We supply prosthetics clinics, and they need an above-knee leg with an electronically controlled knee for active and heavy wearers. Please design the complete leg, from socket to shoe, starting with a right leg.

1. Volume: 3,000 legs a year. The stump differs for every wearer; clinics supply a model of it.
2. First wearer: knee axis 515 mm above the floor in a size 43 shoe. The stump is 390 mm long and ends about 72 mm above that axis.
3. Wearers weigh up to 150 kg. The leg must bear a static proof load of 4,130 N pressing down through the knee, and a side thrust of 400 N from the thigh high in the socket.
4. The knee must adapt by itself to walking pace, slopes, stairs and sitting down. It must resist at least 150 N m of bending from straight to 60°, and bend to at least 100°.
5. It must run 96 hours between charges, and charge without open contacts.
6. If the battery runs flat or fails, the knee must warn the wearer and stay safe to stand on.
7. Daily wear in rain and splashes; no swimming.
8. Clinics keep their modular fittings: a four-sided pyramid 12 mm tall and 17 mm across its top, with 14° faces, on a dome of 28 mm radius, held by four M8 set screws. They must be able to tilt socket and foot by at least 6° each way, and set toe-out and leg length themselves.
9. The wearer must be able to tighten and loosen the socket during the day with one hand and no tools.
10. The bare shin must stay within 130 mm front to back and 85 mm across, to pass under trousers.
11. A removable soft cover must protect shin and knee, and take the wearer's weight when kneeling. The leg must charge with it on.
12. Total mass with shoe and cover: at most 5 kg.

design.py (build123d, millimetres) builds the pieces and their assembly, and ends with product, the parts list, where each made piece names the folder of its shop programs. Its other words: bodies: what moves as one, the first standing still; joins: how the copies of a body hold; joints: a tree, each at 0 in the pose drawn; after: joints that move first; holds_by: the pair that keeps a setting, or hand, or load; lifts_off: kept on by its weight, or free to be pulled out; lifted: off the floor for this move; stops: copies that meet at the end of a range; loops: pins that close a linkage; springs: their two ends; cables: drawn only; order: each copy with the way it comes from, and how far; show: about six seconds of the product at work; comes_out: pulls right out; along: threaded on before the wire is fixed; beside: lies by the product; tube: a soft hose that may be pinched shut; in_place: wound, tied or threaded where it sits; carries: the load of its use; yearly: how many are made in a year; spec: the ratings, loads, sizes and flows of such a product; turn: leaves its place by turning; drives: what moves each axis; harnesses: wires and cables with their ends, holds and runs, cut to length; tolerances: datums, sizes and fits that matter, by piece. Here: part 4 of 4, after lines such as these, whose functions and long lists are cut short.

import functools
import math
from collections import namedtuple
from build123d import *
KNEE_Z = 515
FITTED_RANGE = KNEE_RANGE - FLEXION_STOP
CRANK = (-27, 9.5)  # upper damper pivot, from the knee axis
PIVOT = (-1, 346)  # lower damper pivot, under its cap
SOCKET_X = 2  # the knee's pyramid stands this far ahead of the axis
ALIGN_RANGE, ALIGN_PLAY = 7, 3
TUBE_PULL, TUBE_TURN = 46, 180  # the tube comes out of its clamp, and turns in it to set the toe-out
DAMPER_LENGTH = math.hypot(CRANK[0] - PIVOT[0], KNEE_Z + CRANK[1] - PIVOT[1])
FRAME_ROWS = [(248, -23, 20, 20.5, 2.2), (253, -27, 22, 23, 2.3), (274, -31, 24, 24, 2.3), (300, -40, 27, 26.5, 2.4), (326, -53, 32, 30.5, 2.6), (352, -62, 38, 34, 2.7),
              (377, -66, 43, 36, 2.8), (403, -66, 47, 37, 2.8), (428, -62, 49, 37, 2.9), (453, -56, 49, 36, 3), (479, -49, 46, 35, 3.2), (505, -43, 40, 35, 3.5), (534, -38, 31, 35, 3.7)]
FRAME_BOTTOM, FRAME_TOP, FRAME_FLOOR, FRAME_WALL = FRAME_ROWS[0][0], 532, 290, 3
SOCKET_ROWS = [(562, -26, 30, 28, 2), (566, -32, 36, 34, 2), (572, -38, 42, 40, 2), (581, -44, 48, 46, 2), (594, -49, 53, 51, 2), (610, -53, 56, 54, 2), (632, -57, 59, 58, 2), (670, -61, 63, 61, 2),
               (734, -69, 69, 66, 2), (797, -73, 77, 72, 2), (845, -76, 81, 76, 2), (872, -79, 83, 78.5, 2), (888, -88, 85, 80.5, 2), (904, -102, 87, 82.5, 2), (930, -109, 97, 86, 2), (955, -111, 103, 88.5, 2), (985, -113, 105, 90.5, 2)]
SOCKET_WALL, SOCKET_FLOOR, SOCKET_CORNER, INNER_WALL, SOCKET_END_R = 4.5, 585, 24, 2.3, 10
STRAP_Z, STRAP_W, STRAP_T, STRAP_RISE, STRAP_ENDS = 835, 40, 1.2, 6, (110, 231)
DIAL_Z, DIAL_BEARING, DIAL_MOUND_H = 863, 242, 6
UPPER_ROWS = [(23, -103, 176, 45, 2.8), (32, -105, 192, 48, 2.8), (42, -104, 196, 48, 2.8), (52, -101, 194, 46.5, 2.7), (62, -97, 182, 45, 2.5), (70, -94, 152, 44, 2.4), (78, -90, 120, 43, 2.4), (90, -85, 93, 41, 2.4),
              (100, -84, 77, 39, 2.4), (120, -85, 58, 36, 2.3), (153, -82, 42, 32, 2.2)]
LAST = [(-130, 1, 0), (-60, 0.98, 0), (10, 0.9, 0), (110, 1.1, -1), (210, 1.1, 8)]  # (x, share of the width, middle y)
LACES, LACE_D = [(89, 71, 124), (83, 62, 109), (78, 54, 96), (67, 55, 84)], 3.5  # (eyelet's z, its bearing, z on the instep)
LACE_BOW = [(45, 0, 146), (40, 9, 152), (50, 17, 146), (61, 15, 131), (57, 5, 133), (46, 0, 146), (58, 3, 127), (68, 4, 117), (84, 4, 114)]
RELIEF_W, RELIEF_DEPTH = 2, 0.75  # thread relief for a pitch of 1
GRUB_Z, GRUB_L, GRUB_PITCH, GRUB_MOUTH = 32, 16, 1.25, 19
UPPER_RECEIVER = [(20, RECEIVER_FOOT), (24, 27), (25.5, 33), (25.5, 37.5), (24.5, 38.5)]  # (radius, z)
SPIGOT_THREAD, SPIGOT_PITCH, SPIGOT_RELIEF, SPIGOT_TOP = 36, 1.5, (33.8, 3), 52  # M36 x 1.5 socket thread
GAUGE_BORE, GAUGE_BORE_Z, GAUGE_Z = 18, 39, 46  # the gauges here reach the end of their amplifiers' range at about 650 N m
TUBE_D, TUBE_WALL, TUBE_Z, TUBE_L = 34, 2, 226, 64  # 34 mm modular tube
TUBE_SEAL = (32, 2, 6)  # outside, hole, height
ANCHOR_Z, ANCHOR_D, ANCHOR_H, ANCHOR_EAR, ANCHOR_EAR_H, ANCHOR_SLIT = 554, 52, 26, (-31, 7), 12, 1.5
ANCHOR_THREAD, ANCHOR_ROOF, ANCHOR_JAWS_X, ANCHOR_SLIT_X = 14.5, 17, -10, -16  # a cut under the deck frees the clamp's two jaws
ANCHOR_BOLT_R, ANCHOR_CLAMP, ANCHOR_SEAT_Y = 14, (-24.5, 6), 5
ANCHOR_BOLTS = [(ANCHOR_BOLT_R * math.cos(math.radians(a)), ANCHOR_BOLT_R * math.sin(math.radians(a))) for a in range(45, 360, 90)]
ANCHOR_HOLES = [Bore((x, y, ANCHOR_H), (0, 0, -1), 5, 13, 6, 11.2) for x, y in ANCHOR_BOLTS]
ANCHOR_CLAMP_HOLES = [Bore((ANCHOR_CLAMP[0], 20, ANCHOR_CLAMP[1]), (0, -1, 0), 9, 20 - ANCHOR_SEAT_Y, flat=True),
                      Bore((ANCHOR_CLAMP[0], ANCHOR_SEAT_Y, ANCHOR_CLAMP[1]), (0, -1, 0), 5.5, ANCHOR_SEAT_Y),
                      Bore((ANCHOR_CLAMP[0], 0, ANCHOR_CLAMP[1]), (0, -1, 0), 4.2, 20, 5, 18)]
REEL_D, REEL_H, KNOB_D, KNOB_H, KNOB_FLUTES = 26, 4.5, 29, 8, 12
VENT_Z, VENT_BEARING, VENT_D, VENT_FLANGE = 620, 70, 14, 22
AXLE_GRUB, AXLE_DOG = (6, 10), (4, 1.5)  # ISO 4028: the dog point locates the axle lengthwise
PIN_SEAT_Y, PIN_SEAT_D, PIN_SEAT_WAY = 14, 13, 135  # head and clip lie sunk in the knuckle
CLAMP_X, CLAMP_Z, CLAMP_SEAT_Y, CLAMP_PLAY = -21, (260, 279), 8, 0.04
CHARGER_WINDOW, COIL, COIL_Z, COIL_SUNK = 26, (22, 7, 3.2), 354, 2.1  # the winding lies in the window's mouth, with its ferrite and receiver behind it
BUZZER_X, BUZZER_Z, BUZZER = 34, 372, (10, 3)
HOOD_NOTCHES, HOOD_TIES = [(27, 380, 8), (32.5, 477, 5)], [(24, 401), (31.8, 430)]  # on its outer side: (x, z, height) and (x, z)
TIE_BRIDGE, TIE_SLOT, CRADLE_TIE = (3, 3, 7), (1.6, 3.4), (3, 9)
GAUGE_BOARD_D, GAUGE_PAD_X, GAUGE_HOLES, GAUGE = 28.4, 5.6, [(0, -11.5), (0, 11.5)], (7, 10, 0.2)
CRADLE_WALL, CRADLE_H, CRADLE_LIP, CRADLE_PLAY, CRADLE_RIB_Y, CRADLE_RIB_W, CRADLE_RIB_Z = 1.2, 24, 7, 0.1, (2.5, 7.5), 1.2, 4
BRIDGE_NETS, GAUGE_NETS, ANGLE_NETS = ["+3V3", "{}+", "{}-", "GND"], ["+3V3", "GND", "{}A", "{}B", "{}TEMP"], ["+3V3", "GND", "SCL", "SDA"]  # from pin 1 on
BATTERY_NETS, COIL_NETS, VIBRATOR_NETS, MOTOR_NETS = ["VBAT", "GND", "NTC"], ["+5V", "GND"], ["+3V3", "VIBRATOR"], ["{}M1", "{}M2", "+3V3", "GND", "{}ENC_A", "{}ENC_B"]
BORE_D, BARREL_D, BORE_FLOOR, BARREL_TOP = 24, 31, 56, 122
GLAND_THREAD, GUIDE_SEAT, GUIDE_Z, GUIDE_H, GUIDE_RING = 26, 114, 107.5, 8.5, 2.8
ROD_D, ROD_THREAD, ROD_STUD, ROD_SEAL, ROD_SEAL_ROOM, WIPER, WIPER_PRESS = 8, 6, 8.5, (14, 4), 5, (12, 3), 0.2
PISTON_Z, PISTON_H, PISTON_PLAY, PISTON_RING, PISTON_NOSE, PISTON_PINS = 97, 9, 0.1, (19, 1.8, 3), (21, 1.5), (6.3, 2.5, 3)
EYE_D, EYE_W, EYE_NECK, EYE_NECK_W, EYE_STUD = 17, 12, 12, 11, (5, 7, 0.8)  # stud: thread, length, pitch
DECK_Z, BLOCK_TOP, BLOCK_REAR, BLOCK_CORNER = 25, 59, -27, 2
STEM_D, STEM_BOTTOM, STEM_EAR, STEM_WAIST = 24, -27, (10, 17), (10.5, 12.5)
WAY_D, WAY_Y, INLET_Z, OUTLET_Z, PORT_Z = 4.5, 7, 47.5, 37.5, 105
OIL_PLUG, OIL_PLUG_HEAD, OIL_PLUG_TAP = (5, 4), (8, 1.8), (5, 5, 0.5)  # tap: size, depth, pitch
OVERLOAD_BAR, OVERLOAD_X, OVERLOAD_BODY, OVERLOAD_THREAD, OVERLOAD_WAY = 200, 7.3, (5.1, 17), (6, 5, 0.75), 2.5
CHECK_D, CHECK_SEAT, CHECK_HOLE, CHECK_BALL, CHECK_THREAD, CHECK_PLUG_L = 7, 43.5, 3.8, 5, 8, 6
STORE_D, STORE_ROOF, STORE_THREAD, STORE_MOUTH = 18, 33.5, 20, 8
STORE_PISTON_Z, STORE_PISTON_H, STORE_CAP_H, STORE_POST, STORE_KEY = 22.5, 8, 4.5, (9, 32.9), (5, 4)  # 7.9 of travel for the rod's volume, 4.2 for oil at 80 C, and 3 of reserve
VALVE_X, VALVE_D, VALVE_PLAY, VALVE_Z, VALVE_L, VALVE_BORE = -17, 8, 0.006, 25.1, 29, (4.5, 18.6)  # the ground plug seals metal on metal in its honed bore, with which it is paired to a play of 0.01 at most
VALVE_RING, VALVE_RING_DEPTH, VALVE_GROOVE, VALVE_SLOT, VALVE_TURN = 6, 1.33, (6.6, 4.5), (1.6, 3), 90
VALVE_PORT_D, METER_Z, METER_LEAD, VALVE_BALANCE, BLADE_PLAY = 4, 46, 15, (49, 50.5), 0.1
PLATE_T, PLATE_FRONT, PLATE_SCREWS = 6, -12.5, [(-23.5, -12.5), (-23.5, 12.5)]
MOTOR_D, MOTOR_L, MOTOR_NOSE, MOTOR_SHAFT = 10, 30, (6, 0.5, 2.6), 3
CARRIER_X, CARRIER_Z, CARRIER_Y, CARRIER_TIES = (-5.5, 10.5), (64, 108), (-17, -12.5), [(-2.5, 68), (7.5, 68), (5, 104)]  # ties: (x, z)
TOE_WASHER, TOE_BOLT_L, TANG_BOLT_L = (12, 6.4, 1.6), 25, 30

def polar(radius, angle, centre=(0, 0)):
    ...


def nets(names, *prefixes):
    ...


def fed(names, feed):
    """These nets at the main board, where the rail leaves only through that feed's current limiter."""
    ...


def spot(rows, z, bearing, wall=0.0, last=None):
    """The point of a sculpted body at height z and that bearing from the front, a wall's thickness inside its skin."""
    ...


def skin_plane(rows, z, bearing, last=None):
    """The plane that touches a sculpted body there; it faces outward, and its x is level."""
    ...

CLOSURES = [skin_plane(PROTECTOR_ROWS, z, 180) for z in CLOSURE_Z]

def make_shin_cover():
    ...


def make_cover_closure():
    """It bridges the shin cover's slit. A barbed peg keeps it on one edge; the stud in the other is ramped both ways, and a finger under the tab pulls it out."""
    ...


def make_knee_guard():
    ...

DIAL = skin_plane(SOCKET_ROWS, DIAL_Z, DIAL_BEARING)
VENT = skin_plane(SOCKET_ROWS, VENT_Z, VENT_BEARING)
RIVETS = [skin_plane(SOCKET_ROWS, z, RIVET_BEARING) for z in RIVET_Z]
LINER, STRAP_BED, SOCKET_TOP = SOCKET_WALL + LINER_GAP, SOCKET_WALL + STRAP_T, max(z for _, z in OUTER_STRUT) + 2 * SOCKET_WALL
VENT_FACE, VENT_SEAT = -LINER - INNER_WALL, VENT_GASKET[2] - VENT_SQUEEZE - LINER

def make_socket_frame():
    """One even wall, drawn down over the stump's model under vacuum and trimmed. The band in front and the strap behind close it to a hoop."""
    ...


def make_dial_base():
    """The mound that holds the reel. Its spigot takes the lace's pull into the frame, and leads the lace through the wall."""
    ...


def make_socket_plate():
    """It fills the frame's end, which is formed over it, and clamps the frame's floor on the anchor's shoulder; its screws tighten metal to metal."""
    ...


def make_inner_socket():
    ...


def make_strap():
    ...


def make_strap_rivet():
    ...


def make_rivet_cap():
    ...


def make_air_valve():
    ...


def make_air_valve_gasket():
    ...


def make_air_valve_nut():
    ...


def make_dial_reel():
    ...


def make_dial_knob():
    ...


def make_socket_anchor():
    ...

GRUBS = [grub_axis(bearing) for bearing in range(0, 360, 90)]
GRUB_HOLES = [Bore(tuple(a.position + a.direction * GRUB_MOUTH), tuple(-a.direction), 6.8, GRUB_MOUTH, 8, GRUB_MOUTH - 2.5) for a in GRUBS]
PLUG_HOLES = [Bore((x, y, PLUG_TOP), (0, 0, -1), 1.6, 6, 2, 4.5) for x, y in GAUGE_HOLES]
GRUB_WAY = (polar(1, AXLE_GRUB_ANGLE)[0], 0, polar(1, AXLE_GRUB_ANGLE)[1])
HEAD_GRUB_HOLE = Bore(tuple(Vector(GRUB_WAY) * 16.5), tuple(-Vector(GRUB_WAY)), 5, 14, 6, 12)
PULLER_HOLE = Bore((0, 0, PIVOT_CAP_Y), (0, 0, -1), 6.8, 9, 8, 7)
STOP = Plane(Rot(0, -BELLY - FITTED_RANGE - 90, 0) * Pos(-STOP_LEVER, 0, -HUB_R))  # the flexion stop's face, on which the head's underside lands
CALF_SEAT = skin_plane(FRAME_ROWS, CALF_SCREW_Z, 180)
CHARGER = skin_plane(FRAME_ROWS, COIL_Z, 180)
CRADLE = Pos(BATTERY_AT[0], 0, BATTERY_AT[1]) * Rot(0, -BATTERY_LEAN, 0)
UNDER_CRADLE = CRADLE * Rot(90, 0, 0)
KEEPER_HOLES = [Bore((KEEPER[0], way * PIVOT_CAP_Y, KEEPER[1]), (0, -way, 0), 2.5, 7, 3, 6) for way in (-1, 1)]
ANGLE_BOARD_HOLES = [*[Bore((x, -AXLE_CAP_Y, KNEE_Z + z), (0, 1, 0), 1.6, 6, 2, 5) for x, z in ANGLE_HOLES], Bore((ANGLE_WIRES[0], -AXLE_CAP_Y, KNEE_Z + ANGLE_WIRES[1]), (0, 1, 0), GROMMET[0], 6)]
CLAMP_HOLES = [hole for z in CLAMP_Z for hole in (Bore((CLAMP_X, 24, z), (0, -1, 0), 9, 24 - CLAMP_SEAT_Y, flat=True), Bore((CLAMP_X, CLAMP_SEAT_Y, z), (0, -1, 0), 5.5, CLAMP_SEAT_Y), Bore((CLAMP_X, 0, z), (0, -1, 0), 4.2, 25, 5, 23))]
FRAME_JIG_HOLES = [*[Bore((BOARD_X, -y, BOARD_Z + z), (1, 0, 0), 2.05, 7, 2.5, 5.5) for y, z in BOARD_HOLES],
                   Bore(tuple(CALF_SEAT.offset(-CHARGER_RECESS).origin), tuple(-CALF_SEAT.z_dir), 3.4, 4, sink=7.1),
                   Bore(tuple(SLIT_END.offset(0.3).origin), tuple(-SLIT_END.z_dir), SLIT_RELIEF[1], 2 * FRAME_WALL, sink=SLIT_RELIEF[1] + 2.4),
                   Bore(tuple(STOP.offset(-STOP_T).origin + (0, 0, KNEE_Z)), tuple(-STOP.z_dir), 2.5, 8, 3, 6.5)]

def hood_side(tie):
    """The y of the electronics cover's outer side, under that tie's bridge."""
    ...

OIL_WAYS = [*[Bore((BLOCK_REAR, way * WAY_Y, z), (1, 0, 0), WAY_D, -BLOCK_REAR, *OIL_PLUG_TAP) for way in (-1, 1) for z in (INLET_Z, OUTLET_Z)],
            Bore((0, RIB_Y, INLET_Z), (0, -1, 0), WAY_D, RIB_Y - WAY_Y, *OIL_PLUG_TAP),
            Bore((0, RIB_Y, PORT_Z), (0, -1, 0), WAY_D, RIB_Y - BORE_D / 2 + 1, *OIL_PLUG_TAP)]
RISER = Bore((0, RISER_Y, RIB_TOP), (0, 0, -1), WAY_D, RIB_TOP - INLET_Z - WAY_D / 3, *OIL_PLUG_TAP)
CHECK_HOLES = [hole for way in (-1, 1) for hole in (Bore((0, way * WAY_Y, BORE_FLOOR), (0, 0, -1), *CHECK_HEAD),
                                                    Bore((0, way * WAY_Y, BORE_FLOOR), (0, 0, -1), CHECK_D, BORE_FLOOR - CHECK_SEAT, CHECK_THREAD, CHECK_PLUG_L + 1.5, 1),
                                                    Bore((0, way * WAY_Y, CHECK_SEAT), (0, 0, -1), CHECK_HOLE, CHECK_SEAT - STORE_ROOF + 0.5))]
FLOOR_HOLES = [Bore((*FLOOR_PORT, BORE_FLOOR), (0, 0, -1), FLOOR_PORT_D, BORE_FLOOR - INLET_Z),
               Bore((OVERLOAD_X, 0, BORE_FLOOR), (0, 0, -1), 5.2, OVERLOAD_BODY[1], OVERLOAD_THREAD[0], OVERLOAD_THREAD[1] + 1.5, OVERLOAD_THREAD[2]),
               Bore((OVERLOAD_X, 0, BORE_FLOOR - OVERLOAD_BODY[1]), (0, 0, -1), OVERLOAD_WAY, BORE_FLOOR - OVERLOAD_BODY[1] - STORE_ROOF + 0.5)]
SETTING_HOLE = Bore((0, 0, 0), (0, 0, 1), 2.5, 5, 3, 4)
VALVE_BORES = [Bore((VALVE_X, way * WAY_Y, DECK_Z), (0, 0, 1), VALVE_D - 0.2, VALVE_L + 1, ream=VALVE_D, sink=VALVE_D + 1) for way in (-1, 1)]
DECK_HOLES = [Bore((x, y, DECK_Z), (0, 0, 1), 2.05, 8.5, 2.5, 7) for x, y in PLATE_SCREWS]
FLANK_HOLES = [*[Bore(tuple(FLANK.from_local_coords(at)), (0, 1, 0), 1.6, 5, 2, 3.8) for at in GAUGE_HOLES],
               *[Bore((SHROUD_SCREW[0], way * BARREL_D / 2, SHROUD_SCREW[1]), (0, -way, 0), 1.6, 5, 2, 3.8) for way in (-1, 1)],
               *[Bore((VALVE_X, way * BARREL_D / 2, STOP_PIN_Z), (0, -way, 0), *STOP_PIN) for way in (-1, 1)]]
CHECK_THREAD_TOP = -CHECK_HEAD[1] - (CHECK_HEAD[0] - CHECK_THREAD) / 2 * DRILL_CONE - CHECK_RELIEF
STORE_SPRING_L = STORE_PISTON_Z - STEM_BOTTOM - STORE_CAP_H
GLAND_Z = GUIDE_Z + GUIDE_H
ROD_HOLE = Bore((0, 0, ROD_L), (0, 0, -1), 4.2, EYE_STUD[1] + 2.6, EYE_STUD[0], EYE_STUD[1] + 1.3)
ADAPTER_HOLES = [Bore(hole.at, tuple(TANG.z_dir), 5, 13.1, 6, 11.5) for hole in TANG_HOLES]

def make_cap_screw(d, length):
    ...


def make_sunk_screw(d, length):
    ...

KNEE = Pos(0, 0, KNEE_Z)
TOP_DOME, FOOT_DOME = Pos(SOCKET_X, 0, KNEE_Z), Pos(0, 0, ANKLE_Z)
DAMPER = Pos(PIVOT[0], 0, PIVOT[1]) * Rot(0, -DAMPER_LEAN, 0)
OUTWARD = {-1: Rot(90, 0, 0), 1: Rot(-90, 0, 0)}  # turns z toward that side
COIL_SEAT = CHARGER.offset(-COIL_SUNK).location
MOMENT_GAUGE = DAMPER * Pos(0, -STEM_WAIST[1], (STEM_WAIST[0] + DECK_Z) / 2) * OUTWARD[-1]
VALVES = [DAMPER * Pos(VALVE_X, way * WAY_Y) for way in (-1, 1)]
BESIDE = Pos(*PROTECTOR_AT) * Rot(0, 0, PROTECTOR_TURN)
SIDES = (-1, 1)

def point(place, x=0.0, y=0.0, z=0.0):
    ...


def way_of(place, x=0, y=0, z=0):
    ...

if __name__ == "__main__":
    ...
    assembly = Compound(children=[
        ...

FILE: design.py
        Pos(SOCKET_X, 0, ANCHOR_Z) * make_socket_anchor(),  # Socket anchor-1
        Pos(SOCKET_X + ANCHOR_CLAMP[0], ANCHOR_SEAT_Y, ANCHOR_Z + ANCHOR_CLAMP[1]) * OUTWARD[1] * make_cap_screw(5, 16),  # Anchor clamp screw-1
        Pos(SOCKET_X, 0) * make_socket_plate(),  # Socket plate-1
        *[Pos(SOCKET_X + x, y, SOCKET_FLOOR - 0.08) * make_sunk_screw(6, 16) for x, y in ANCHOR_BOLTS],  # Anchor screw
        make_socket_frame(),  # Socket frame-1
        make_inner_socket(),  # Inner socket-1
        VENT.location * make_air_valve(),  # Air valve-1
        make_air_valve_gasket(),  # Air valve gasket-1
        VENT.location * make_air_valve_nut(),  # Air valve nut-1
        make_strap(),  # Strap-1
        *[plane.location * make_strap_rivet() for plane in RIVETS],  # Strap rivet
        *[plane.location * make_rivet_cap() for plane in RIVETS],  # Rivet cap
        make_dial_base(),  # Dial base-1
        DIAL.location * Pos(Z=DIAL_MOUND_H - REEL_H) * make_dial_reel(),  # Dial reel-1
        DIAL.location * Pos(Z=DIAL_MOUND_H + 0.55) * make_dial_knob(),  # Dial knob-1
        BESIDE * make_shin_cover(),  # Shin cover-1
        BESIDE * make_knee_guard(),  # Knee guard-1
        *[BESIDE * seat.location * make_cover_closure() for seat in CLOSURES],  # Cover closure
    ])


def made(folder, material, finish, **more):
    return {"folder": folder, "material": material, "finish": finish, **more}


def bought(name, material, finish, grams, **more):
    return {"bought": name, "material": material, "finish": finish, "grams": grams, **more}


def thread(male, d, pitch, low, high, x=0, y=0):
    return {"male": male, "d": d, "pitch": pitch, "from": [x, y, low], "to": [x, y, high]}


def tapped(*holes):
    coarse = {2: 0.4, 2.5: 0.45, 3: 0.5, 4: 0.7, 5: 0.8, 6: 1, 8: 1.25}
    return [{"male": False, "d": h.tap, "pitch": h.pitch or coarse[h.tap], "from": list(h.at), "to": list(Vector(h.at) + Vector(h.along) * h.tap_depth)} for h in holes if h.tap]


def copies(name, *numbers):
    return [f"{name}-{n}" for n in numbers or (1, 2)]


def ones(*names):
    return [f"{name}-1" for name in names]


def put(names, way=None, travel=30):
    step = {"put": [names] if isinstance(names, str) else names}
    return {**step, "from": list(way), "travel": travel} if way else step


def cord(on, d, points):
    points = [Vector(p) for p in points]
    ways = [(b - a).normalized() for a, b in zip(points[:1] + points, points[1:] + points[-1:])]
    return {"d": d, "finish": "black fabric", "through": [[on, list(p), list(way)] for p, way in zip(points, ways)]}


def socket_on(board, ref, **more):
    return {"board": board, "ref": ref, **more}


def lead(copy, place, at, out, row, pitch=1):
    return {"on": copy, "by": "lead", "at": point(place, *at), "out": way_of(place, *out), "row": way_of(place, *row), "pitch": pitch}


def taped(z, bearing, along=(0, 0, 1), off=1.3, **more):
    """A strip of tape on the frame's inner wall."""
    normal = skin_plane(FRAME_ROWS, z, bearing).z_dir
    return {"by": "tape", "on": "Shin frame-1", "at": list(spot(FRAME_ROWS, z, bearing, FRAME_WALL + off)), "along": list(Vector(along) - normal * normal.dot(Vector(along))), **more}


def tied(copy, place, y, at, bundle, **more):
    """A cable tie on one of that copy's bridges, round a bundle so thick."""
    return {"tie": copy, "at": point(place, at[0], y - TIE_BRIDGE[1] - bundle / 2, at[1]), "along": way_of(place, z=1), **more}


def wires(start, end, names, colours, amps, first=1, size="AWG30"):
    """One PTFE wire a net, from pin 1 onward to the pin named first and onward."""
    return [[net, f"{start}.{k + 1}", f"{end}.{first + k}", f"{size} PTFE {colour}", amps] for k, (net, colour) in enumerate(zip(names, colours.split()))]


def bend(knee):
    """A move of the knee; the oil that the rod displaces moves the reservoir's piston with it."""
    x, z = polar(math.hypot(*CRANK), math.degrees(math.atan2(CRANK[1], CRANK[0])) + knee)
    stroke = DAMPER_LENGTH - math.hypot(x - PIVOT[0], KNEE_Z + z - PIVOT[1])
    return {"knee": knee, "reservoir": -round(stroke * (ROD_D / STORE_D) ** 2, 1)}


def across(first, second):
    return [a if a == b else f"{a}>{b}" for a, b in zip(first, second)]


def gauge_nets(feed):
    return across(nets(GAUGE_NETS, "OUT_"), fed(nets(GAUGE_NETS, f"{feed}_"), feed))


MAIN, TUBE_PLUG, BRIDGE_COLOURS, GAUGE_COLOURS = "Main board-1", [-3, -10, 292.5], "red green white black", "red black yellow blue white"
MOTOR_PLUG, MOTOR_COLOURS = {"by": "PicoBlade 12", "at": point(DAMPER, 5, -20.5, 86), "row": way_of(DAMPER, x=1), "body": "damper"}, "orange brown red black yellow green "
TITANIUM, LIGHT_ALLOY, HARD_STEEL = "titanium grade 5", "aluminium 7075-T6", "stainless steel 420"  # the steel is bought tempered to 800 MPa
COVER_PLASTIC = "PC-ABS"
FRAME_SHEET = "PC"
SHOE = "knitted sports shoe with ribbed sole, size 43"
SPRING_FOOT, THRUST_BEARING = "carbon spring foot, size 27, for 150 kg, sold assembled with its pyramid adapter, heel wedge and bolts", "miniature thrust ball bearing F3-6M, 3 x 6 x 3.5"
GEARMOTOR, REEL = "coreless dc gear motor 10 x 30, 3 V 0.5 A, 64:1, 0.05 N m, 200 rpm unloaded, with encoder and leads", "lace reel with ratchet, push to wind, pull to free"
AHEAD, BEHIND, LEFT, RIGHT, ABOVE, BELOW = (1, 0, 0), (-1, 0, 0), (0, 1, 0), (0, -1, 0), (0, 0, 1), (0, 0, -1)
ROD_UP, ROD_DOWN = way_of(DAMPER, z=1), way_of(DAMPER, z=-1)
STORE_TRAVEL = (STORE_POST[1] - STORE_SPRING_L, STORE_ROOF - STORE_PISTON_Z - STORE_PISTON_H)

product = {
    "name": "Above-knee prosthetic leg with microprocessor knee",
    "yearly": 3000,  # the knee is the same in all, and each socket is formed on its wearer's model
    "pieces": {
        "Shoe sole": bought(SHOE, "rubber", "#5b5a5c rubber", 240),
        "Shoe upper": bought(SHOE, "fabric", "black fabric", 110),
        "Ankle sock": bought("cotton ankle sock, size 43", "fabric", "white paint", 20),
        "Foot shell": made("foot_shell", "silicone", "#d9b99b plastic"),
        "Foot sock": bought("prosthetic foot sock, knitted polyethylene, size 27", "fabric", "black fabric", 15),
        "Sole spring": bought(SPRING_FOOT, "carbon fibre laminate", "black plastic", 135),
        "Main spring": bought(SPRING_FOOT, "carbon fibre laminate", "#26282c plastic", 222),
        "Heel wedge": bought(SPRING_FOOT, "foam", "dark grey foam", 24),
        "Toe bolt": bought(SPRING_FOOT, "steel", "blackened steel", 6, threads=[thread(True, 6, 1, -5, -TOE_BOLT_L)]),
        "Toe washer": bought(SPRING_FOOT, "steel", "zinc steel", 1),
        "Toe nut": bought(SPRING_FOOT, "steel", "zinc steel", 2.5, threads=[thread(False, 6, 1, 0, 7)]),
        "Foot adapter": bought(SPRING_FOOT, "titanium", "polished steel", 140, threads=tapped(*ADAPTER_HOLES)),
        "Clamp plate": bought(SPRING_FOOT, "titanium", "titanium", 17),
        "Adapter bolt": bought(SPRING_FOOT, "steel", "blackened steel", 9, threads=[thread(True, 6, 1, -6, -TANG_BOLT_L)]),
        "Lower receiver": made("lower_receiver", TITANIUM, "polished steel", threads=tapped(*GRUB_HOLES, *PLUG_HOLES)),
        "Alignment screw": {"bought": "ISO4026 M8x16", "finish": "zinc steel"},  # class 45H, tightened to 15 N m
        "Trim ring": made("trim_ring", "rubber EPDM", "black rubber"),
        "Tube": made("tube", LIGHT_ALLOY, "#85805e anodised"),
        "Tube spacer": made("tube_spacer", "aluminium 6061-T6", "#85805e anodised"),
        "Tube seal": bought("split cable sealing plug for a 30 mm bore, 6 high, for a 2 mm lead", "rubber EPDM", "black rubber", 5),
        "Ankle gauge": bought("foil strain gauge, full bridge 1000 ohm, for curved faces, leads", "polyimide", "#b8742a plastic", 0.1),
        "Moment gauge": bought("foil strain gauge, full bridge 1000 ohm, leads", "polyimide", "#b8742a plastic", 0.1),
        "Gauge board": made("gauge_board", "FR4", "green"),
        "Board spacer": bought("spacer sleeve 4 x 2.2 x 2", "PA6", "white plastic", 0.02),
        "Gauge board screw": {"bought": "ISO4762 M2x6"},
        "Shin frame": made("shin_frame", "aluminium A356", "#77716a paint", inside="black paint", threads=tapped(*KEEPER_HOLES, *ANGLE_BOARD_HOLES, *CLAMP_HOLES, *FRAME_JIG_HOLES)),  # T6
        "Clamp screw": {"bought": "ISO4762 M5x20"},
        "Knee bush": bought("wrapped composite bush 15 x 17 x 10", "bronze strip with sintered bronze and PTFE lining", "bronze", 4),
        "Axle O-ring": {"bought": "ORING 15x1.2", "material": "rubber NBR"},
        "Thrust washer": bought("polymer thrust washer 15 x 24 x 1", "acetal (POM)", "dark grey plastic", 0.4),
        "Bumper": made("bumper", "TPU", "black plastic"),  # 95 Shore A
        "Flexion stop": made("flexion_stop", LIGHT_ALLOY, "#3a3b3d anodised"),
        "Flexion stop screw": {"bought": "ISO7380 M3x12"},
        "Knee head": made("knee_head", TITANIUM, "polished steel", threads=tapped(HEAD_GRUB_HOLE)),  # solution-treated and aged, to yield at 1000 MPa
        "Axle": made("axle", HARD_STEEL, "bright steel"),
        "Magnet holder": made("magnet_holder", "aluminium 6061-T6", "aluminium"),
        "Axle screw": bought("set screw with dog point ISO 4028 M6 x 10", "steel", "blackened steel", 1.4, threads=[thread(True, AXLE_GRUB[0], 1, 0, AXLE_DOG[1] - AXLE_GRUB[1])]),
        "Angle magnet": bought("disc magnet 6 x 2.5, magnetised across", "neodymium", "nickel", 0.5),
        "Grommet": bought("sleeve grommet 5.5 x 4.7 x 5", "silicone", "black rubber", 0.04),
        "Angle board": made("angle_board", "FR4", "green"),
        "Angle board screw": {"bought": "ISO7045 M2x5"},
        "Outer axle cap": made("outer_axle_cap", COVER_PLASTIC, "black plastic"),
        "Inner axle cap": made("inner_axle_cap", COVER_PLASTIC, "black plastic"),
        "Outer pivot cap": made("outer_pivot_cap", COVER_PLASTIC, "black plastic"),
        "Inner pivot cap": made("inner_pivot_cap", COVER_PLASTIC, "black plastic"),
        "Main board": made("main_board", "FR4", "black"),
        "Main board screw": {"bought": "ISO4762 M2.5x6"},
        "Vibrator": bought("coin vibration motor 10 x 3, 3 V 70 mA, self-adhesive, leads", "steel", "nickel", 1),
        "Electronics cover": made("electronics_cover", COVER_PLASTIC, "black plastic"),
        "Sound vent": bought("self-adhesive acoustic vent 9 x 0.3, water-repellent polyester cloth", "fabric", "black fabric", 0.01),
        "Battery cradle": made("battery_cradle", COVER_PLASTIC, "black plastic"),
        "Battery": bought("lithium-ion battery, two 18650 cells in parallel, 3.6 V 6.8 Ah, with protection, 2 A fuse and thermistor, leads", "steel", "blue plastic", 96),
        "Calf cover": made("calf_cover", COVER_PLASTIC, "#a9a9ab plastic"),
        "Charging cover": made("charging_cover", COVER_PLASTIC, "black plastic"),
        "Charging coil": bought("Qi wireless power receiver module 22 x 3.2: coil, ferrite and regulator, 5 V 0.8 A, potted, leads", "copper", "copper", 4),
        "Charger magnet": {"bought": "MAGNET 6x3"},
        "Calf cover screw": {"bought": "ISO10642 M3x6"},
        "Calf cover insert": {"bought": "INSERT M3x3"},
        "Cylinder": made("cylinder", LIGHT_ALLOY, "#3a3b3d anodised", threads=[*tapped(*OIL_WAYS, RISER, *CHECK_HOLES, *FLOOR_HOLES, *DECK_HOLES, *FLANK_HOLES), thread(False, GLAND_THREAD, 1, BARREL_TOP, GUIDE_SEAT + 1.6),
                                                                           thread(False, STORE_THREAD, 1, STEM_BOTTOM, STEM_BOTTOM + STORE_MOUTH - 1.6)]),
        "Trunnion bush": bought("flanged composite bush 12 x 14 x 7, flange 20", "mild steel strip with sintered bronze and PTFE lining", "tin-plated steel", 3.35),
        "Trunnion pin": made("trunnion_pin", HARD_STEEL, "bright steel", threads=tapped(PULLER_HOLE)),
        "Keeper washer": bought("penny washer 3.2 x 12 x 1", "stainless steel", "stainless steel", 0.8),
        "Keeper screw": {"bought": "ISO7380 M3x6"},
        "Oil plug": bought("collared screw plug M5 x 0.5 x 4 with captive NBR O-ring, head 8 x 1.8, 350 bar", "stainless steel", "stainless steel", 1.1, threads=[thread(True, OIL_PLUG[0], OIL_PLUG_TAP[2], 0, -OIL_PLUG[1])]),
        "Check ball": {"bought": "BALL 5"},
        "Check spring": made("check_spring", "stainless steel 304", "stainless steel"),
        "Check plug": made("check_plug", "stainless steel 303", "stainless steel", threads=[thread(True, CHECK_THREAD, 1, CHECK_THREAD_TOP, -CHECK_PLUG_L)]),
        "Overload valve": bought(f"miniature screw-in pressure relief cartridge M6 x 0.75 x 17, opens at {OVERLOAD_BAR} bar", "stainless steel", "stainless steel", 2.2, threads=[thread(True, OVERLOAD_THREAD[0], OVERLOAD_THREAD[2], 0, -OVERLOAD_THREAD[1])]),
        "Reservoir piston": made("reservoir_piston", "acetal (POM)", "white plastic", threads=tapped(SETTING_HOLE)),
        "Reservoir O-ring": {"bought": "ORING 15x1.5", "material": "rubber NBR"},
        "Reservoir spring": made("reservoir_spring", "spring steel", "blackened steel"),
        "Reservoir cap": made("reservoir_cap", LIGHT_ALLOY, "aluminium", threads=[thread(True, STORE_THREAD, 1, 0, STORE_CAP_H)]),
        "Piston": made("piston", HARD_STEEL, "bright steel", threads=[thread(False, ROD_THREAD, 1, 0, PISTON_H)]),
        "Piston seal": bought("double-acting piston seal 24 x 19 x 2.9, guiding PTFE-bronze ring on an NBR energiser", "rubber NBR", "#6b5a3a rubber", 1),  # its two rings drawn as one
        "Piston rod": made("piston_rod", HARD_STEEL, "polished steel", threads=[thread(True, ROD_THREAD, 1, -RELIEF_W, -ROD_STUD), *tapped(ROD_HOLE)]),
        "Rod eye": made("rod_eye", HARD_STEEL, "bright steel", threads=[thread(True, EYE_STUD[0], EYE_STUD[2], -EYE_NECK - RELIEF_W * EYE_STUD[2], -EYE_NECK - EYE_STUD[1])]),
        "Eye bush": bought("wrapped composite bush 8 x 10 x 12", "mild steel strip with sintered bronze and PTFE lining", "tin-plated steel", 2.54),
        "Rod pin": made("rod_pin", HARD_STEEL, "polished steel"),
        "Pin clip": {"bought": "DIN6799 6"},
        "Rod guide": made("rod_guide", LIGHT_ALLOY, "aluminium"),
        "Guide O-ring": {"bought": "ORING 21x1.5", "material": "rubber NBR"},
        "Rod seal": bought("hydraulic rod seal 8 x 14 x 4, polyurethane u-cup, 400 bar", "polyurethane 93 shore a", "blue", 0.4),
        "Gland nut": made("gland_nut", LIGHT_ALLOY, "#55565a anodised", threads=[thread(True, GLAND_THREAD, 1, 0, BARREL_TOP - GLAND_Z - RELIEF_W)]),

        "Rod bush": bought("wrapped composite bush 8 x 10 x 8", "mild steel strip with sintered bronze and PTFE lining", "tin-plated steel", 1.7),
        "Wiper": bought("rod wiper 8 x 12 x 3, steel reinforced", "rubber NBR", "black rubber", 0.4),
        "Valve": made("valve", HARD_STEEL, "bright steel"),
        "Valve stop pin": bought("slotted pin ISO 8752 1.5 x 5", "steel", "blackened steel", 0.04),  # sold 0.25 oversize, and drawn as fitted
        "Valve O-ring": {"bought": "ORING 5.5x1.5", "material": "rubber NBR"},
        "Valve bearing": bought(THRUST_BEARING, "bearing steel 100Cr6", "bright steel", 0.3),
        "Valve bearing race": bought(THRUST_BEARING, "bearing steel 100Cr6", "bright steel", 0.15),
        "Motor plate": made("motor_plate", "aluminium 6061-T6", "aluminium", threads=[thread(False, *MOTOR_NOSE[:2], 0, MOTOR_NOSE[2], VALVE_X, way * WAY_Y) for way in SIDES]),
        "Motor plate screw": {"bought": "ISO4762 M2.5x12"},
        "Valve motor": bought(GEARMOTOR, "steel", "nickel", 13, threads=[thread(True, *MOTOR_NOSE[:2], 0, MOTOR_NOSE[2])]),
        "Motor shaft": bought(GEARMOTOR, "steel", "bright steel", 0.5),
        "Damper cover": made("damper_cover", COVER_PLASTIC, "#4a4a4d plastic"),
        "Damper cover screw": {"bought": "ISO4762 M2x5"},
        "Lead carrier": made("lead_carrier", COVER_PLASTIC, "black plastic"),
        "Upper receiver": made("upper_receiver", TITANIUM, "#4f5660 anodised", threads=[*tapped(*GRUB_HOLES), thread(True, SPIGOT_THREAD, SPIGOT_PITCH, UPPER_RECEIVER[-1][1] + SPIGOT_RELIEF[1], SPIGOT_TOP)]),
        "Socket anchor": made("socket_anchor", LIGHT_ALLOY, "#7d828a anodised", threads=[*tapped(*ANCHOR_HOLES, *ANCHOR_CLAMP_HOLES), thread(False, SPIGOT_THREAD, SPIGOT_PITCH, 0, ANCHOR_THREAD)]),
        "Anchor clamp screw": {"bought": "ISO4762 M5x16"},
        "Socket plate": made("socket_plate", "aluminium 6061-T6", "aluminium"),
        "Anchor screw": {"bought": "ISO10642 M6x16"},
        "Socket frame": made("socket_frame", FRAME_SHEET, "#14171a plastic"),
        "Inner socket": made("inner_socket", "LDPE", "white plastic"),
        "Air valve": bought("one-way expulsion valve for prosthetic sockets, 14 mm, countersunk head", "acetal (POM)", "white plastic", 3, threads=[thread(True, VENT_D, 1, 4, -LINER)]),
        "Air valve gasket": bought("flat gasket 14 x 21 x 2", "silicone", "white rubber", 0.5),
        "Air valve nut": bought("ring nut M14 x 1, 22 across", "acetal (POM)", "white plastic", 2, threads=[thread(False, VENT_D, 1, 4, VENT_SEAT)]),
        "Strap": bought("socket strap, 40 mm webbing with lace loops", "fabric", "black fabric", 8),
        "Strap rivet": bought("strap rivet's post 3 x 7, head 6", "brass", "blackened steel", 0.45),
        "Rivet cap": bought("strap rivet's cap, 6 across", "brass", "blackened steel", 0.15),
        "Dial base": made("dial_base", "TPU", "#14171a plastic"),
        "Dial reel": bought(REEL, "PA6", "black plastic", 8),
        "Dial knob": bought(REEL, "PA6", "black plastic", 7),
        "Shin cover": made("shin_cover", "TPU", "#25272b plastic"),
        "Knee guard": made("knee_guard", "TPU", "#25272b plastic"),
        "Cover closure": made("cover_closure", "TPU", "#25272b plastic"),
    },
    "bodies": {
        "shin": [*ones("Shin frame", "Grommet", "Angle board", "Outer axle cap", "Inner axle cap", "Outer pivot cap", "Inner pivot cap", "Main board", "Vibrator", "Battery cradle", "Battery",
                       "Calf cover", "Calf cover insert", "Calf cover screw", "Charging cover", "Charging coil", "Charger magnet", "Electronics cover", "Sound vent", "Flexion stop", "Flexion stop screw"),
                 *[c for name in ("Knee bush", "Axle O-ring", "Bumper", "Angle board screw", "Main board screw", "Trunnion pin", "Keeper washer", "Keeper screw") for c in copies(name)]],
        "tube": [*ones("Lower receiver", "Trim ring", "Tube", "Tube spacer", "Tube seal", "Gauge board"), *copies("Ankle gauge"), *copies("Board spacer"), *copies("Gauge board screw")],
        "foot": [*ones("Shoe sole", "Shoe upper", "Ankle sock", "Foot shell", "Foot sock", "Sole spring", "Main spring", "Heel wedge", "Foot adapter", "Clamp plate"), *copies("Toe bolt"), *copies("Toe washer"), *copies("Toe nut"), *copies("Adapter bolt", 1, 2, 3)],
        "knee head": [*ones("Knee head", "Axle", "Axle screw", "Magnet holder", "Angle magnet", "Rod pin", "Pin clip"), *copies("Thrust washer")],
        "socket": [*ones("Upper receiver", "Socket anchor", "Anchor clamp screw", "Socket plate", "Socket frame", "Inner socket", "Air valve", "Air valve gasket", "Air valve nut", "Strap", "Dial base", "Dial reel"), *copies("Anchor screw", 1, 2, 3, 4), *copies("Strap rivet"), *copies("Rivet cap")],
        "damper": [*ones("Cylinder", "Moment gauge", "Overload valve", "Lead carrier", "Reservoir spring", "Reservoir cap", "Rod guide", "Guide O-ring", "Rod seal", "Gland nut", "Rod bush", "Wiper", "Motor plate", "Damper cover"),
                   "Gauge board-2", *copies("Board spacer", 3, 4), *copies("Gauge board screw", 3, 4), *copies("Oil plug", *range(1, 8)),
                   *[c for name in ("Trunnion bush", "Check ball", "Check spring", "Check plug", "Valve bearing", "Valve stop pin", "Motor plate screw", "Valve motor", "Damper cover screw") for c in copies(name)]],
        "piston": ones("Piston", "Piston seal", "Piston rod", "Rod eye", "Eye bush"),
        "reservoir piston": ones("Reservoir piston", "Reservoir O-ring"),
        "flexion plug": ["Valve-1", "Valve O-ring-1", "Valve bearing race-1", "Motor shaft-1"],
        "extension plug": ["Valve-2", "Valve O-ring-2", "Valve bearing race-2", "Motor shaft-2"],
        "dial knob": ones("Dial knob"),
        **{f"clamp screw {n}": copies("Clamp screw", n) for n in (1, 2)},
        **{f"alignment screw {n}": copies("Alignment screw", n) for n in range(1, 9)},
    },
    # Threads on the load path, in the damper and on the motors are set in thread locker. Bushes are sold oversize, and drawn as fitted
    "joins": [
        ["Heel wedge-1", "Sole spring-1", "glue"], ["Tube-1", "Lower receiver-1", "press"], ["Tube seal-1", "Tube-1", "press"], ["Lead carrier-1", "Cylinder-1", "glue"], ["Socket anchor-1", "Upper receiver-1", "clamp"], ["Moment gauge-1", "Cylinder-1", "glue"],
        *[[c, host, how] for name, host, how in (("Cover closure", "Shin cover-1", "snap"), ("Ankle gauge", "Lower receiver-1", "glue"), ("Knee bush", "Shin frame-1", "press"), ("Trunnion pin", "Shin frame-1", "press"),
                                                 ("Bumper", "Shin frame-1", "glue"), ("Trunnion bush", "Cylinder-1", "press"), ("Valve stop pin", "Cylinder-1", "press"),
                                                 ("Strap rivet", "Socket frame-1", "crimp"), ("Strap rivet", "Strap-1", "crimp")) for c in copies(name)],  # the post swells in its holes as the cap is set
        *[[cap, post, "crimp"] for cap, post in zip(copies("Rivet cap"), copies("Strap rivet"))],
        *[[c, "Shin frame-1", "glue"] for c in ones("Outer axle cap", "Inner axle cap", "Outer pivot cap", "Inner pivot cap", "Grommet", "Vibrator", "Battery cradle", "Electronics cover")],  # caps and cover are bedded in silicone, which is cut for service
        ["Charging cover-1", "Shin frame-1", "glue"],  # a die-cut adhesive gasket, which seals the window
        ["Calf cover insert-1", "Calf cover-1", "press"],  # knurled and melted in
        ["Battery-1", "Battery cradle-1", "glue"],  # a pull-tab adhesive strip
        ["Sound vent-1", "Electronics cover-1", "glue"], ["Magnet holder-1", "Axle-1", "glue"], ["Angle magnet-1", "Magnet holder-1", "glue"], ["Charging coil-1", "Charging cover-1", "glue"], ["Charger magnet-1", "Charging cover-1", "glue"],
        ["Eye bush-1", "Rod eye-1", "press"], ["Rod bush-1", "Gland nut-1", "press"], ["Wiper-1", "Gland nut-1", "press"],
        ["Socket plate-1", "Socket frame-1", "glue"], ["Dial base-1", "Socket frame-1", "glue"],  # epoxy, on primed faces
        ["Dial reel-1", "Dial base-1", "glue"],  # its housing is bonded, and the reel sits in that by a bayonet
        ["Knee guard-1", "Shin cover-1", "glue"],  # polyurethane adhesive on primed faces
    ],
    "joints": [
        {"name": "tube clamp", "type": "turn-slide", "on": "shin", "moves": "tube", "at": [0, 0, FRAME_BOTTOM], "axis": BELOW, "range": {"slide": [0, TUBE_PULL], "turn": [-TUBE_TURN, TUBE_TURN]},  # with its spacer cut down, the tube goes up to 19 further in
         "comes_out": True, "after": {"clamp screw 1": 360, "clamp screw 2": 360}, "holds_by": ["Shin frame-1", "Tube-1"], "lifted": True},
        *[{"name": f"clamp screw {n}", "type": "screw", "on": "shin", "moves": f"clamp screw {n}", "at": [CLAMP_X, 0, z], "axis": LEFT, "pitch": 0.8, "range": [0, 26 * 360], "comes_out": True} for n, z in enumerate(CLAMP_Z, 1)],
        *[{"name": name, "type": "ball", "on": on, "moves": moves, "at": point(dome), "axis": ABOVE, "lifts_off": True,  # only once its screws are backed out
           "range": {"tilt": [-ALIGN_RANGE, ALIGN_RANGE], "lean": [-ALIGN_RANGE, ALIGN_RANGE], "turn": [-ALIGN_PLAY, ALIGN_PLAY]},  # the turn is only play, which tight screws take up
           "after": {f"alignment screw {first + k}": 1440 for k in range(4)}, "holds_by": [f"Alignment screw-{first}", held], "lifted": moves == "foot"}
          for name, on, moves, dome, first, held in (("foot pyramid", "tube", "foot", FOOT_DOME, 1, "Foot adapter-1"), ("socket pyramid", "knee head", "socket", TOP_DOME, 5, "Knee head-1"))],
        {"name": "knee", "type": "hinge", "on": "shin", "moves": "knee head", "at": point(KNEE), "axis": RIGHT, "range": [0, FITTED_RANGE], "holds_by": "load"},  # the wearer moves it and the oil brakes it
        {"name": "damper pivot", "type": "hinge", "on": "shin", "moves": "damper", "at": point(DAMPER), "axis": LEFT, "range": [-1.5, 12]},
        {"name": "stroke", "type": "slide", "on": "damper", "moves": "piston", "at": point(DAMPER, z=PISTON_Z), "axis": ROD_DOWN, "range": [PISTON_Z + PISTON_H - GUIDE_Z, PISTON_Z - BORE_FLOOR]},
        {"name": "reservoir", "type": "slide", "on": "damper", "moves": "reservoir piston", "at": point(DAMPER, z=STORE_PISTON_Z), "axis": ROD_UP, "range": STORE_TRAVEL, "holds_by": "load"},  # it follows the stroke through the oil
        *[{"name": f"{name} valve", "type": "hinge", "on": "damper", "moves": f"{name} plug", "at": point(valve, z=VALVE_Z), "axis": ROD_UP, "range": [0, VALVE_TURN]} for name, valve in zip(("flexion", "extension"), VALVES)],
        {"name": "dial", "type": "hinge", "on": "socket", "moves": "dial knob", "at": list(DIAL.origin), "axis": list(DIAL.z_dir), "holds_by": ["Dial knob-1", "Dial reel-1"]},
        *[{"name": f"alignment screw {first + k}", "type": "screw", "on": on, "moves": f"alignment screw {first + k}", "at": point(dome, *a.position), "axis": list(a.direction), "pitch": GRUB_PITCH, "range": [0, 15 * 360], "comes_out": True}
          for on, dome, first in (("tube", FOOT_DOME, 1), ("socket", TOP_DOME, 5)) for k, a in enumerate(GRUBS)],
    ],
    "loops": [{"between": ["piston", "knee head"], "at": point(DAMPER, z=DAMPER_LENGTH), "axis": LEFT}],
    "stops": [*[{"joint": "knee", "at": at, "between": ["Knee head-1", stop]} for at, stop in ((0, "Bumper-1"), (FITTED_RANGE, "Flexion stop-1"))],
              *[{"joint": f"{name} valve", "at": at, "between": [f"Valve-{n}", f"Valve stop pin-{n}"]} for n, name in enumerate(("flexion", "extension"), 1) for at in (0, VALVE_TURN)]],
    "springs": [{"copy": "Reservoir spring-1", "from": ["damper", point(DAMPER, z=STEM_BOTTOM + STORE_CAP_H)], "to": ["reservoir piston", point(DAMPER, z=STORE_PISTON_Z)]}],
    # The wearer moves the knee; the controller moves only the two valves
    "drives": [{"joint": f"{name} valve", "by": [f"Valve motor-{n}", f"Motor shaft-{n}"], "rated": 0.05, "peak": 0.08, "speed": 900} for n, name in enumerate(("flexion", "extension"), 1)],  # the speed against the O-ring's drag
    "cables": [
        *[cord("foot", LACE_D, [spot(UPPER_ROWS, crest + (z - crest) * t * t, bearing * t, LACE_D * (t ** 8 - 0.5), LAST) for t in (k / 4 for k in range(-4, 5))]) for z, bearing, crest in LACES],
        *[cord("foot", LACE_D, [(x, way * y, z) for x, y, z in LACE_BOW]) for way in SIDES],
        *[cord("socket", 0.8, [*(spot(SOCKET_ROWS, DIAL_Z + way * spread, bearing, STRAP_BED - STRAP_T / 2) for spread, bearing in ((10, STRAP_ENDS[1] - 3), (1, DIAL_BEARING - 2))), DIAL.origin]) for way in SIDES],  # the reel's lace
    ],
    # Rails: VBAT, 3.3 to 4.2 V from the battery, 0.65 A with one valve moving and 1.15 A with both, which lasts under 0.1 s; VSAFE, from VBAT through D1 or from the reserve C1 through D2;
    # +3V3 from the step-up U2 on VSAFE and the regulator U7, 0.25 A; +5V from the charging receiver, 0.6 A into the charger U1, which fills the battery in 12 hours.
    # Valve motors and their encoders: bridges U3 and U6 (1.8 A) on VSAFE and timers of U4, at J4. Vibrator: Q1, at J3. Knee angle: two-wire bus, at J7.
    # Tube and damper gauges, with their thermometers: amplified on the gauge boards, into U4's converter at J5 and J6. Battery at J1, charging receiver at J2.
    # The electronics cover and the tube seal keep wet off the boards, and the clamp's slit drains the frame. The damper's board and the two inline plugs are sealed with silicone once plugged.
    # There is no stop button. When VBAT falls under 3.3 V, flat or cut off, or the watchdog trips, the knee warns and parks its valves at the stance resistance: that takes 0.2 J of the reserve's 0.9.
    # +3V3 leaves the board only through the current limiters U8 to U12, one a socket. A shorted lead takes 0.1 A at most (the vibrator's 0.2) and is flagged to U4, which runs on, warns and parks the valves.
    # Without their encoders it runs them onto their stop pins, flexion shut and extension open. A dead motor can only be warned of.
    "harnesses": [
        {"name": "Vibrator", "after": "Main board screw-1", "ends": {"motor": lead("Vibrator-1", Pos(BUZZER_X, 0, BUZZER_Z), (-BUZZER[1] / 2, 0, BUZZER[0] / 2), ABOVE, LEFT), "main": socket_on(MAIN, "J3")},
         "runs": [["motor", 22, [25, 2, 385], "main"]], "wires": wires("motor", "main", fed(VIBRATOR_NETS, "WARNING"), "red blue", 0.07)},
        {"name": "Coil", "after": "@charging pad", "ends": {"coil": lead("Charging coil-1", COIL_SEAT, (-7, -3, -COIL[2]), BELOW, LEFT), "main": socket_on(MAIN, "J2")},
         "holds": {"flank": taped(310, 90, AHEAD), "front": taped(355, 26)},
         "runs": [{"via": ["coil", 80, [-49, 16, 348], [-38, 23, 340], [-26, 22, 318], "flank", 70, [17, 17, 323], "front", 50, [25, 15, 380], [24, 14, 394], "main"], "cover": "twisted"}],
         "wires": wires("coil", "main", COIL_NETS, "red black", 0.6, size="AWG28")},
        {"name": "Battery", "after": "Battery-1", "ends": {"pack": lead("Battery-1", CRADLE, (4, 0, 0), BELOW, LEFT), "main": socket_on(MAIN, "J1")}, "holds": {"flank": taped(317, 92, AHEAD), "front": taped(355, 16)},
         "runs": [["pack", 40, [-26, 7, 315], [-22, 19, 316], "flank", 70, [9, 20, 320], [23, 11, 331], "front", 45, [25, 10, 380], "main"]], "wires": wires("pack", "main", BATTERY_NETS, "red black yellow", 0.65, size="AWG28")},
        {"name": "Ankle gauges", "after": "Gauge board screw-1",
         "ends": {**{f"gauge {n}": lead(f"Ankle gauge-{n}", FOOT_DOME * Rot(0, 0, turn), (GAUGE_BORE / 2 - GAUGE[2], 0, GAUGE_Z), BEHIND, LEFT) for n, turn in ((1, 0), (2, 180))},
                  **{f"pads {n}": socket_on("Gauge board-1", f"J{n + 1}", out=BELOW) for n in (1, 2)}},
         "runs": [[f"gauge {n}", 55, f"pads {n}"] for n in (1, 2)], "wires": [w for n, channel in enumerate("AB", 1) for w in wires(f"gauge {n}", f"pads {n}", nets(BRIDGE_NETS, channel), BRIDGE_COLOURS, 0.003, size="AWG32")]},
        {"name": "Tube lead", "after": "Gauge board screw-1", "ends": {"board": socket_on("Gauge board-1", "J1"), "plug": {"by": "PicoBlade 5", "at": TUBE_PLUG, "out": AHEAD, "row": LEFT, "mates": "Tube extension.plug", "body": "tube"}},
         "holds": {"seal": {"by": "Tube seal-1", "at": [0, 0, TUBE_Z + TUBE_L - TUBE_SEAL[2] / 2], "along": ABOVE, "after": "Tube seal-1"}},
         "runs": [["board", 14, "seal", 29, [4, 1, 293], [9, -5, 293], "plug"]], "wires": wires("board", "plug", nets(GAUGE_NETS, "OUT_"), GAUGE_COLOURS, 0.01)},
        # The extension hangs 40 out of the clamp, is plugged there, and goes in ahead of the tube
        {"name": "Tube extension", "after": "Battery cradle-1", "ends": {"plug": {"by": "PicoBlade 5", "at": TUBE_PLUG, "out": BEHIND, "row": LEFT, "mates": "Tube lead.plug", "body": "tube", "after": "@tube"}, "main": socket_on(MAIN, "J5", keyed="black housing", after="Battery-1")},
         "holds": {"cradle": tied("Battery cradle-1", UNDER_CRADLE, -CRADLE_WALL, CRADLE_TIE, 2), "flank": taped(317, -92, AHEAD, after="Battery-1"), "front": taped(355, -16, after="Battery-1")},
         "runs": [["plug", 130, [-19, -10, 297], [-7, -17, 304], [11, -5, 306], [4, 12, 308], [-18, 10, 312], "cradle", 32, [-22, -21, 317], "flank", 70, [9, -20, 320], [23, -11, 331], "front", 60, [26, -8, 374], [24, -1, 388], "main"]],
         "wires": wires("plug", "main", gauge_nets("ANKLE"), GAUGE_COLOURS, 0.01)},
        {"name": "Moment gauge", "after": "Gauge board screw-3", "ends": {"gauge": lead("Moment gauge-1", MOMENT_GAUGE, (0, 0, GAUGE[2]), ABOVE, AHEAD), "pads": socket_on("Gauge board-2", "J2", out=RIGHT)},
         "runs": [["gauge", 32, point(DAMPER, 2, -22, 27), "pads"]], "wires": wires("gauge", "pads", nets(BRIDGE_NETS, "A"), BRIDGE_COLOURS, 0.003, size="AWG32")},
        # The damper's two leads are plugged into the main board while the frame is empty. Their loops let them be plugged and tied at the damper while it is held 60 up, with its flank out of the frame's back
        {"name": "Damper sensors", "after": "Main board screw-1", "ends": {"board": socket_on("Gauge board-2", "J1"), "main": socket_on(MAIN, "J6", keyed="white housing")},
         "holds": {"damper": tied("Lead carrier-1", DAMPER, CARRIER_Y[0], CARRIER_TIES[0], 2, after="@damper"), "shin": tied("Electronics cover-1", Pos(), hood_side(HOOD_TIES[0]), HOOD_TIES[0], 2, after="Electronics cover-1")},
         "runs": [["board", 35, [-13, -27, 396], "damper"], {"via": ["damper", 95, [-10, -27, 438], [4, -28, 445], [19, -27, 430], "shin"], "cover": "braid"}, ["shin", 50, [27, -24, 386], [30, -19, 382], [25, -17, 386], "main"]],
         "wires": wires("board", "main", gauge_nets("DAMPER"), GAUGE_COLOURS, 0.01)},
        {"name": "Valve motors", "after": "Lead carrier-1",
         "ends": {**{f"motor {n}": lead(f"Valve motor-{n}", valve, (0, 0, DECK_Z - PLATE_T - MOTOR_L), BELOW, AHEAD) for n, valve in enumerate(VALVES, 1)}, "plug": {**MOTOR_PLUG, "out": ROD_DOWN, "mates": "Motor extension.plug"}},
         "holds": {"fork": {"at": point(DAMPER, -18, -16, -8), "along": ROD_UP}, "can": {"tie": "Valve motor-1", "at": point(DAMPER, VALVE_X, -13.7, 6), "along": ROD_UP},
                   "damper": tied("Lead carrier-1", DAMPER, CARRIER_Y[0], CARRIER_TIES[1], 3)},
         "runs": [["motor 1", 19, point(DAMPER, -17, -12, -16), "fork"], ["motor 2", 35, point(DAMPER, -16, -4, -20), "fork"], ["fork", 15, "can", 85, point(DAMPER, -8, -18, 17), point(DAMPER, 11, -17, 28), "damper", 17, "plug"]],
         "wires": [w for n, prefix in enumerate(("FLEX_", "EXT_")) for w in wires(f"motor {n + 1}", "plug", fed(nets(MOTOR_NETS, prefix), "ENCODER"), MOTOR_COLOURS, 0.5, 1 + n * len(MOTOR_NETS))]},
        {"name": "Motor extension", "after": "Main board screw-1", "ends": {"plug": {**MOTOR_PLUG, "out": ROD_UP, "mates": "Valve motors.plug", "after": "@damper"}, "main": socket_on(MAIN, "J4")},
         "holds": {"damper": tied("Lead carrier-1", DAMPER, CARRIER_Y[0], CARRIER_TIES[2], 3, after="@damper"), "shin": tied("Electronics cover-1", Pos(), hood_side(HOOD_TIES[1]), HOOD_TIES[1], 3, after="Electronics cover-1")},
         "runs": [["plug", 17, "damper"], {"via": ["damper", 90, [-5, -24, 468], [10, -25, 473], [27, -25, 458], "shin"], "cover": "braid"}, ["shin", 80, [31, -24, 392], [31, -21, 379], [26, -12, 380], "main"]],
         "wires": wires("plug", "main", fed(nets(MOTOR_NETS, "FLEX_", "EXT_"), "ENCODER"), 2 * MOTOR_COLOURS, 0.5)},
        {"name": "Knee angle", "after": "Angle board screw-1", "ends": {"board": socket_on("Angle board-1", "J1", out=LEFT), "main": socket_on(MAIN, "J7")}, "holds": {"cheek": taped(488, -58, AHEAD)},  # threaded from inside, then soldered
         "runs": [{"via": ["board", 29, [11, -25, 493], "cheek", 31, [35, -21, 477], "main"], "cover": "sleeve"}], "wires": wires("board", "main", across(ANGLE_NETS, fed(ANGLE_NETS, "ANGLE")), "red black yellow blue", 0.02)},
    ],
    "order": [
        {"group": "springs", "steps": [put([*ones("Main spring", "Sole spring", "Heel wedge", "Foot adapter", "Clamp plate"), *copies("Adapter bolt", 1, 2, 3), *[c for name in ("Toe bolt", "Toe washer", "Toe nut") for c in copies(name)]]),
                                       *[{"put": [copy], "in_place": "opened"} for copy in ones("Foot sock", "Foot shell", "Ankle sock")]]},  # they are stretched over the springs
        {"group": "tube", "steps": [put("Lower receiver-1"), put(copies("Ankle gauge"), BELOW, 40), put(copies("Board spacer"), ABOVE), put("Gauge board-1", ABOVE), put(copies("Gauge board screw"), ABOVE),
                                    put("Trim ring-1", ABOVE, 55), put("Tube-1", ABOVE, 50), put("Tube spacer-1", ABOVE, 70), put("Tube seal-1", ABOVE, 10)]},
        {"group": "gland", "steps": [put("Gland nut-1"), put("Rod bush-1", ROD_DOWN), put("Wiper-1", ROD_UP)]},
        {"group": "guide", "steps": [put("Rod guide-1"), put("Guide O-ring-1", ROD_DOWN), put("Rod seal-1", ROD_UP)]},
        {"group": "eye", "steps": [put("Rod eye-1"), put("Eye bush-1", RIGHT)]},
        {"group": "plunger", "steps": [put("Piston-1"), put("Piston seal-1", ROD_DOWN), put("Piston rod-1", ROD_UP), put("@guide", ROD_UP, 70), put("@gland", ROD_UP, 60), put("@eye", ROD_UP)]},
        {"group": "store", "steps": [put("Reservoir piston-1"), put("Reservoir O-ring-1", ROD_UP)]},
        *[{"group": f"plug {n}", "steps": [put(f"Valve-{n}"), put(f"Valve O-ring-{n}", ROD_DOWN)]} for n in (1, 2)],
        {"group": "motors", "steps": [put("Motor plate-1"), *[put([f"Valve motor-{n}", f"Motor shaft-{n}"], ROD_DOWN) for n in (1, 2)], *[put([f"Valve bearing-{n}", f"Valve bearing race-{n}"], ROD_UP, 10) for n in (1, 2)]]},
        {"group": "damper", "steps": [
            put("Cylinder-1"), put("Trunnion bush-1", RIGHT), put("Trunnion bush-2", LEFT), put(copies("Check ball"), ROD_UP, 80), put(copies("Check spring"), ROD_UP, 80), put(copies("Check plug"), ROD_UP, 70), put("Overload valve-1", ROD_UP, 80),
            put("@store", ROD_DOWN, 62), put("@plug 1", ROD_DOWN, 80), put("@plug 2", ROD_DOWN, 80),
            put("Valve stop pin-1", RIGHT, 10), put("Valve stop pin-2", LEFT, 10), put("@motors", ROD_DOWN, 55), put(copies("Motor plate screw"), ROD_DOWN, 55),
            put("@plunger", ROD_UP),
            *[put(f"Oil plug-{n}", way_of(DAMPER, *-Vector(hole.along)), 12) for n, hole in enumerate((*OIL_WAYS, RISER), 1)],  # the last one once it is filled under vacuum, with the reservoir's piston 3 off its roof
            put("Reservoir spring-1", ROD_DOWN, 55), put("Reservoir cap-1", ROD_DOWN, 46),
            put("Damper cover-1", way_of(DAMPER, x=-1), 40), put("Damper cover screw-1", RIGHT), put("Damper cover screw-2", LEFT),
            put("Moment gauge-1", RIGHT), put(copies("Board spacer", 3, 4), RIGHT), put("Gauge board-2", RIGHT), put(copies("Gauge board screw", 3, 4), RIGHT), put("Lead carrier-1", RIGHT)]},
        {"group": "charging pad", "steps": [put("Charging cover-1"), put(ones("Charging coil", "Charger magnet"), -CHARGER.z_dir)]},
        {"group": "cradle", "steps": [put("Battery cradle-1")]},  # the tube's extension is tied to it on the bench
        {"group": "calf", "steps": [put("Calf cover-1"), put("Calf cover insert-1", -CALF_SEAT.z_dir, 12)]},
        {"group": "axle", "steps": [put("Axle-1"), put("Magnet holder-1", RIGHT), put("Angle magnet-1", RIGHT)]},
        {"group": "knee", "steps": [
            put("Shin frame-1"), put("Knee bush-1", RIGHT), put("Knee bush-2", LEFT), put("Axle O-ring-1", LEFT, 12), put("Axle O-ring-2", RIGHT, 12),
            put(copies("Bumper"), (-1, 0, 0.3), 60), put("Flexion stop-1", STOP.z_dir, 60), put("Flexion stop screw-1", STOP.z_dir, 60),
            put("Vibrator-1", (-1, 0, 0.5), 110), put("Main board-1", (-1, 0, 0.2), 110), put(copies("Main board screw"), BEHIND, 110),
            put("Grommet-1", RIGHT), put("Angle board-1", RIGHT), put(copies("Angle board screw"), RIGHT),
            {"put": ["@cradle"], "path": [[2, 0, 0], [6, 0, 90], [-70, 0, 20]]}, put("Battery-1", way_of(CRADLE, z=1), 100),
            {"put": ["@calf"], "path": [[0, 0, 18], [6, 0, 14], [-50, 0, 0]]}, put("Calf cover screw-1", CALF_SEAT.z_dir), put("@charging pad", BEHIND),
            {"put": ["Electronics cover-1"], "path": [[-48, 0, 19], [-9, 0, 0], [-9, 0, 30], [-50, 0, 0]]}, put("Sound vent-1", BEHIND, 110),
            put("@damper", way_of(DAMPER, -0.05, 0, 1), 220), put("Trunnion pin-1", RIGHT), put("Trunnion pin-2", LEFT),
            *[put(f"{name}-{n}", way) for n, way in ((1, RIGHT), (2, LEFT)) for name in ("Keeper washer", "Keeper screw")],
            {"put": ["Knee head-1"], "path": [[-2.5, 0, 14], [0, 0, 32]]}, put(copies("Thrust washer"), ABOVE, 40), put("@axle", LEFT, 70), put("Axle screw-1", GRUB_WAY), put("Rod pin-1", RIGHT, 45), put("Pin clip-1", Plane.XZ.from_local_coords(polar(1, PIN_SEAT_WAY)), 15),
            put(ones("Outer axle cap", "Outer pivot cap"), RIGHT), put(ones("Inner axle cap", "Inner pivot cap"), LEFT)]},
        {"group": "pylon", "steps": [put("@knee"), put("@tube", BELOW, 50), put(copies("Clamp screw"), LEFT)]},
        {"group": "anchor", "steps": [put("Socket anchor-1"), put("Upper receiver-1", BELOW), put("Anchor clamp screw-1", LEFT)]},
        {"group": "socket", "steps": [
            put("Socket frame-1"), put("@anchor", BELOW), put("Socket plate-1", ABOVE, 380), put(copies("Anchor screw", 1, 2, 3, 4), ABOVE, 380),  # deck and plate are bedded in epoxy
            {"put": ["Strap-1"], "in_place": "threaded"}, *[put(f"{name}-{n}", plane.z_dir * way) for n, plane in enumerate(RIVETS, 1) for name, way in (("Strap rivet", -1), ("Rivet cap", 1))],
            put("Dial base-1", DIAL.z_dir), put(ones("Dial reel", "Dial knob"), DIAL.z_dir),
            put("Inner socket-1", ABOVE, 380), {"put": ["Air valve-1"], "path": [list(VENT.z_dir * -25), [0, 0, 380]]}, put("Air valve gasket-1", VENT.z_dir), put("Air valve nut-1", VENT.z_dir)]},
        {"group": "protector", "steps": [put("Shin cover-1"), put("Knee guard-1", way_of(BESIDE, 0.08, 0, 1), 95), *[put(f"Cover closure-{n}", way_of(BESIDE, *seat.z_dir), 12) for n, seat in enumerate(CLOSURES, 1)]]},
        put("Shoe sole-1"), put("@springs", ABOVE, 40), {"put": ["Shoe upper-1"], "in_place": "tied"},  # the shoe comes whole, and is pulled on and laced
        put("@pylon", ABOVE), *[put(f"Alignment screw-{n}", a.direction, 20) for n, a in enumerate(GRUBS, 1)],
        put("@socket", ABOVE), *[put(f"Alignment screw-{n}", a.direction, 20) for n, a in enumerate(GRUBS, 5)],
        put("@protector", ABOVE),
    ],
    "show": [
        {"move": {"flexion valve": 72, "extension valve": 55}, "seconds": 0.3}, {"move": bend(17), "seconds": 0.6}, {"move": bend(0), "seconds": 0.6},  # stance
        {"move": {"flexion valve": 0, "extension valve": 0}, "seconds": 0.2}, {"move": {**bend(65), "flexion valve": 32}, "seconds": 0.7}, {"move": {**bend(0), "extension valve": 38, "flexion valve": 65}, "seconds": 0.7},  # swing
        {"move": {**bend(115), "extension valve": 0}, "seconds": 1.8}, {"move": bend(0), "seconds": 1.4}, {"move": {"flexion valve": 0}, "seconds": 0.2},  # sitting down and rising
    ],
    "tolerances": {"Valve": {"features": [{"at": [0, 0, METER_Z - VALVE_Z], "d": VALVE_D - VALVE_PLAY, "size": "h5", "ra": 0.2}]},
                   "Cylinder": {"features": [{"at": [*bore.at[:2], METER_Z], "d": VALVE_D, "size": "H5", "ra": 0.2} for bore in VALVE_BORES]}},
    "carries": [{"on": ["Socket plate-1"], "newtons": 1470}],  # a wearer of 150 kg, who bears on the whole socket wall; taken at its floor
    "beside": [*ones("Shin cover", "Knee guard"), *copies("Cover closure")],
    "spec": {"grams": 4000,  # an estimate: leg 3.35 kg, shoe 0.35, shin cover 0.3
             "volts": 3.6, "run_hours": 96,
             "loads": [{"in": "Cylinder-1", "bar": OVERLOAD_BAR}, *[{"on": pin, "newtons": 4500, "way": ROD_DOWN} for pin in copies("Trunnion pin")],  # 200 N m at the knee, bent by 65 degrees
                       {"on": "Socket frame-1", "newtons": 400, "way": RIGHT, "at": list(spot(SOCKET_ROWS, STRAP_Z + STRAP_W, 270, SOCKET_WALL))},  # the thigh's side thrust in stance
                       {"on": "Knee head-1", "newtons": 4130, "way": BELOW}]},  # static proof load
}
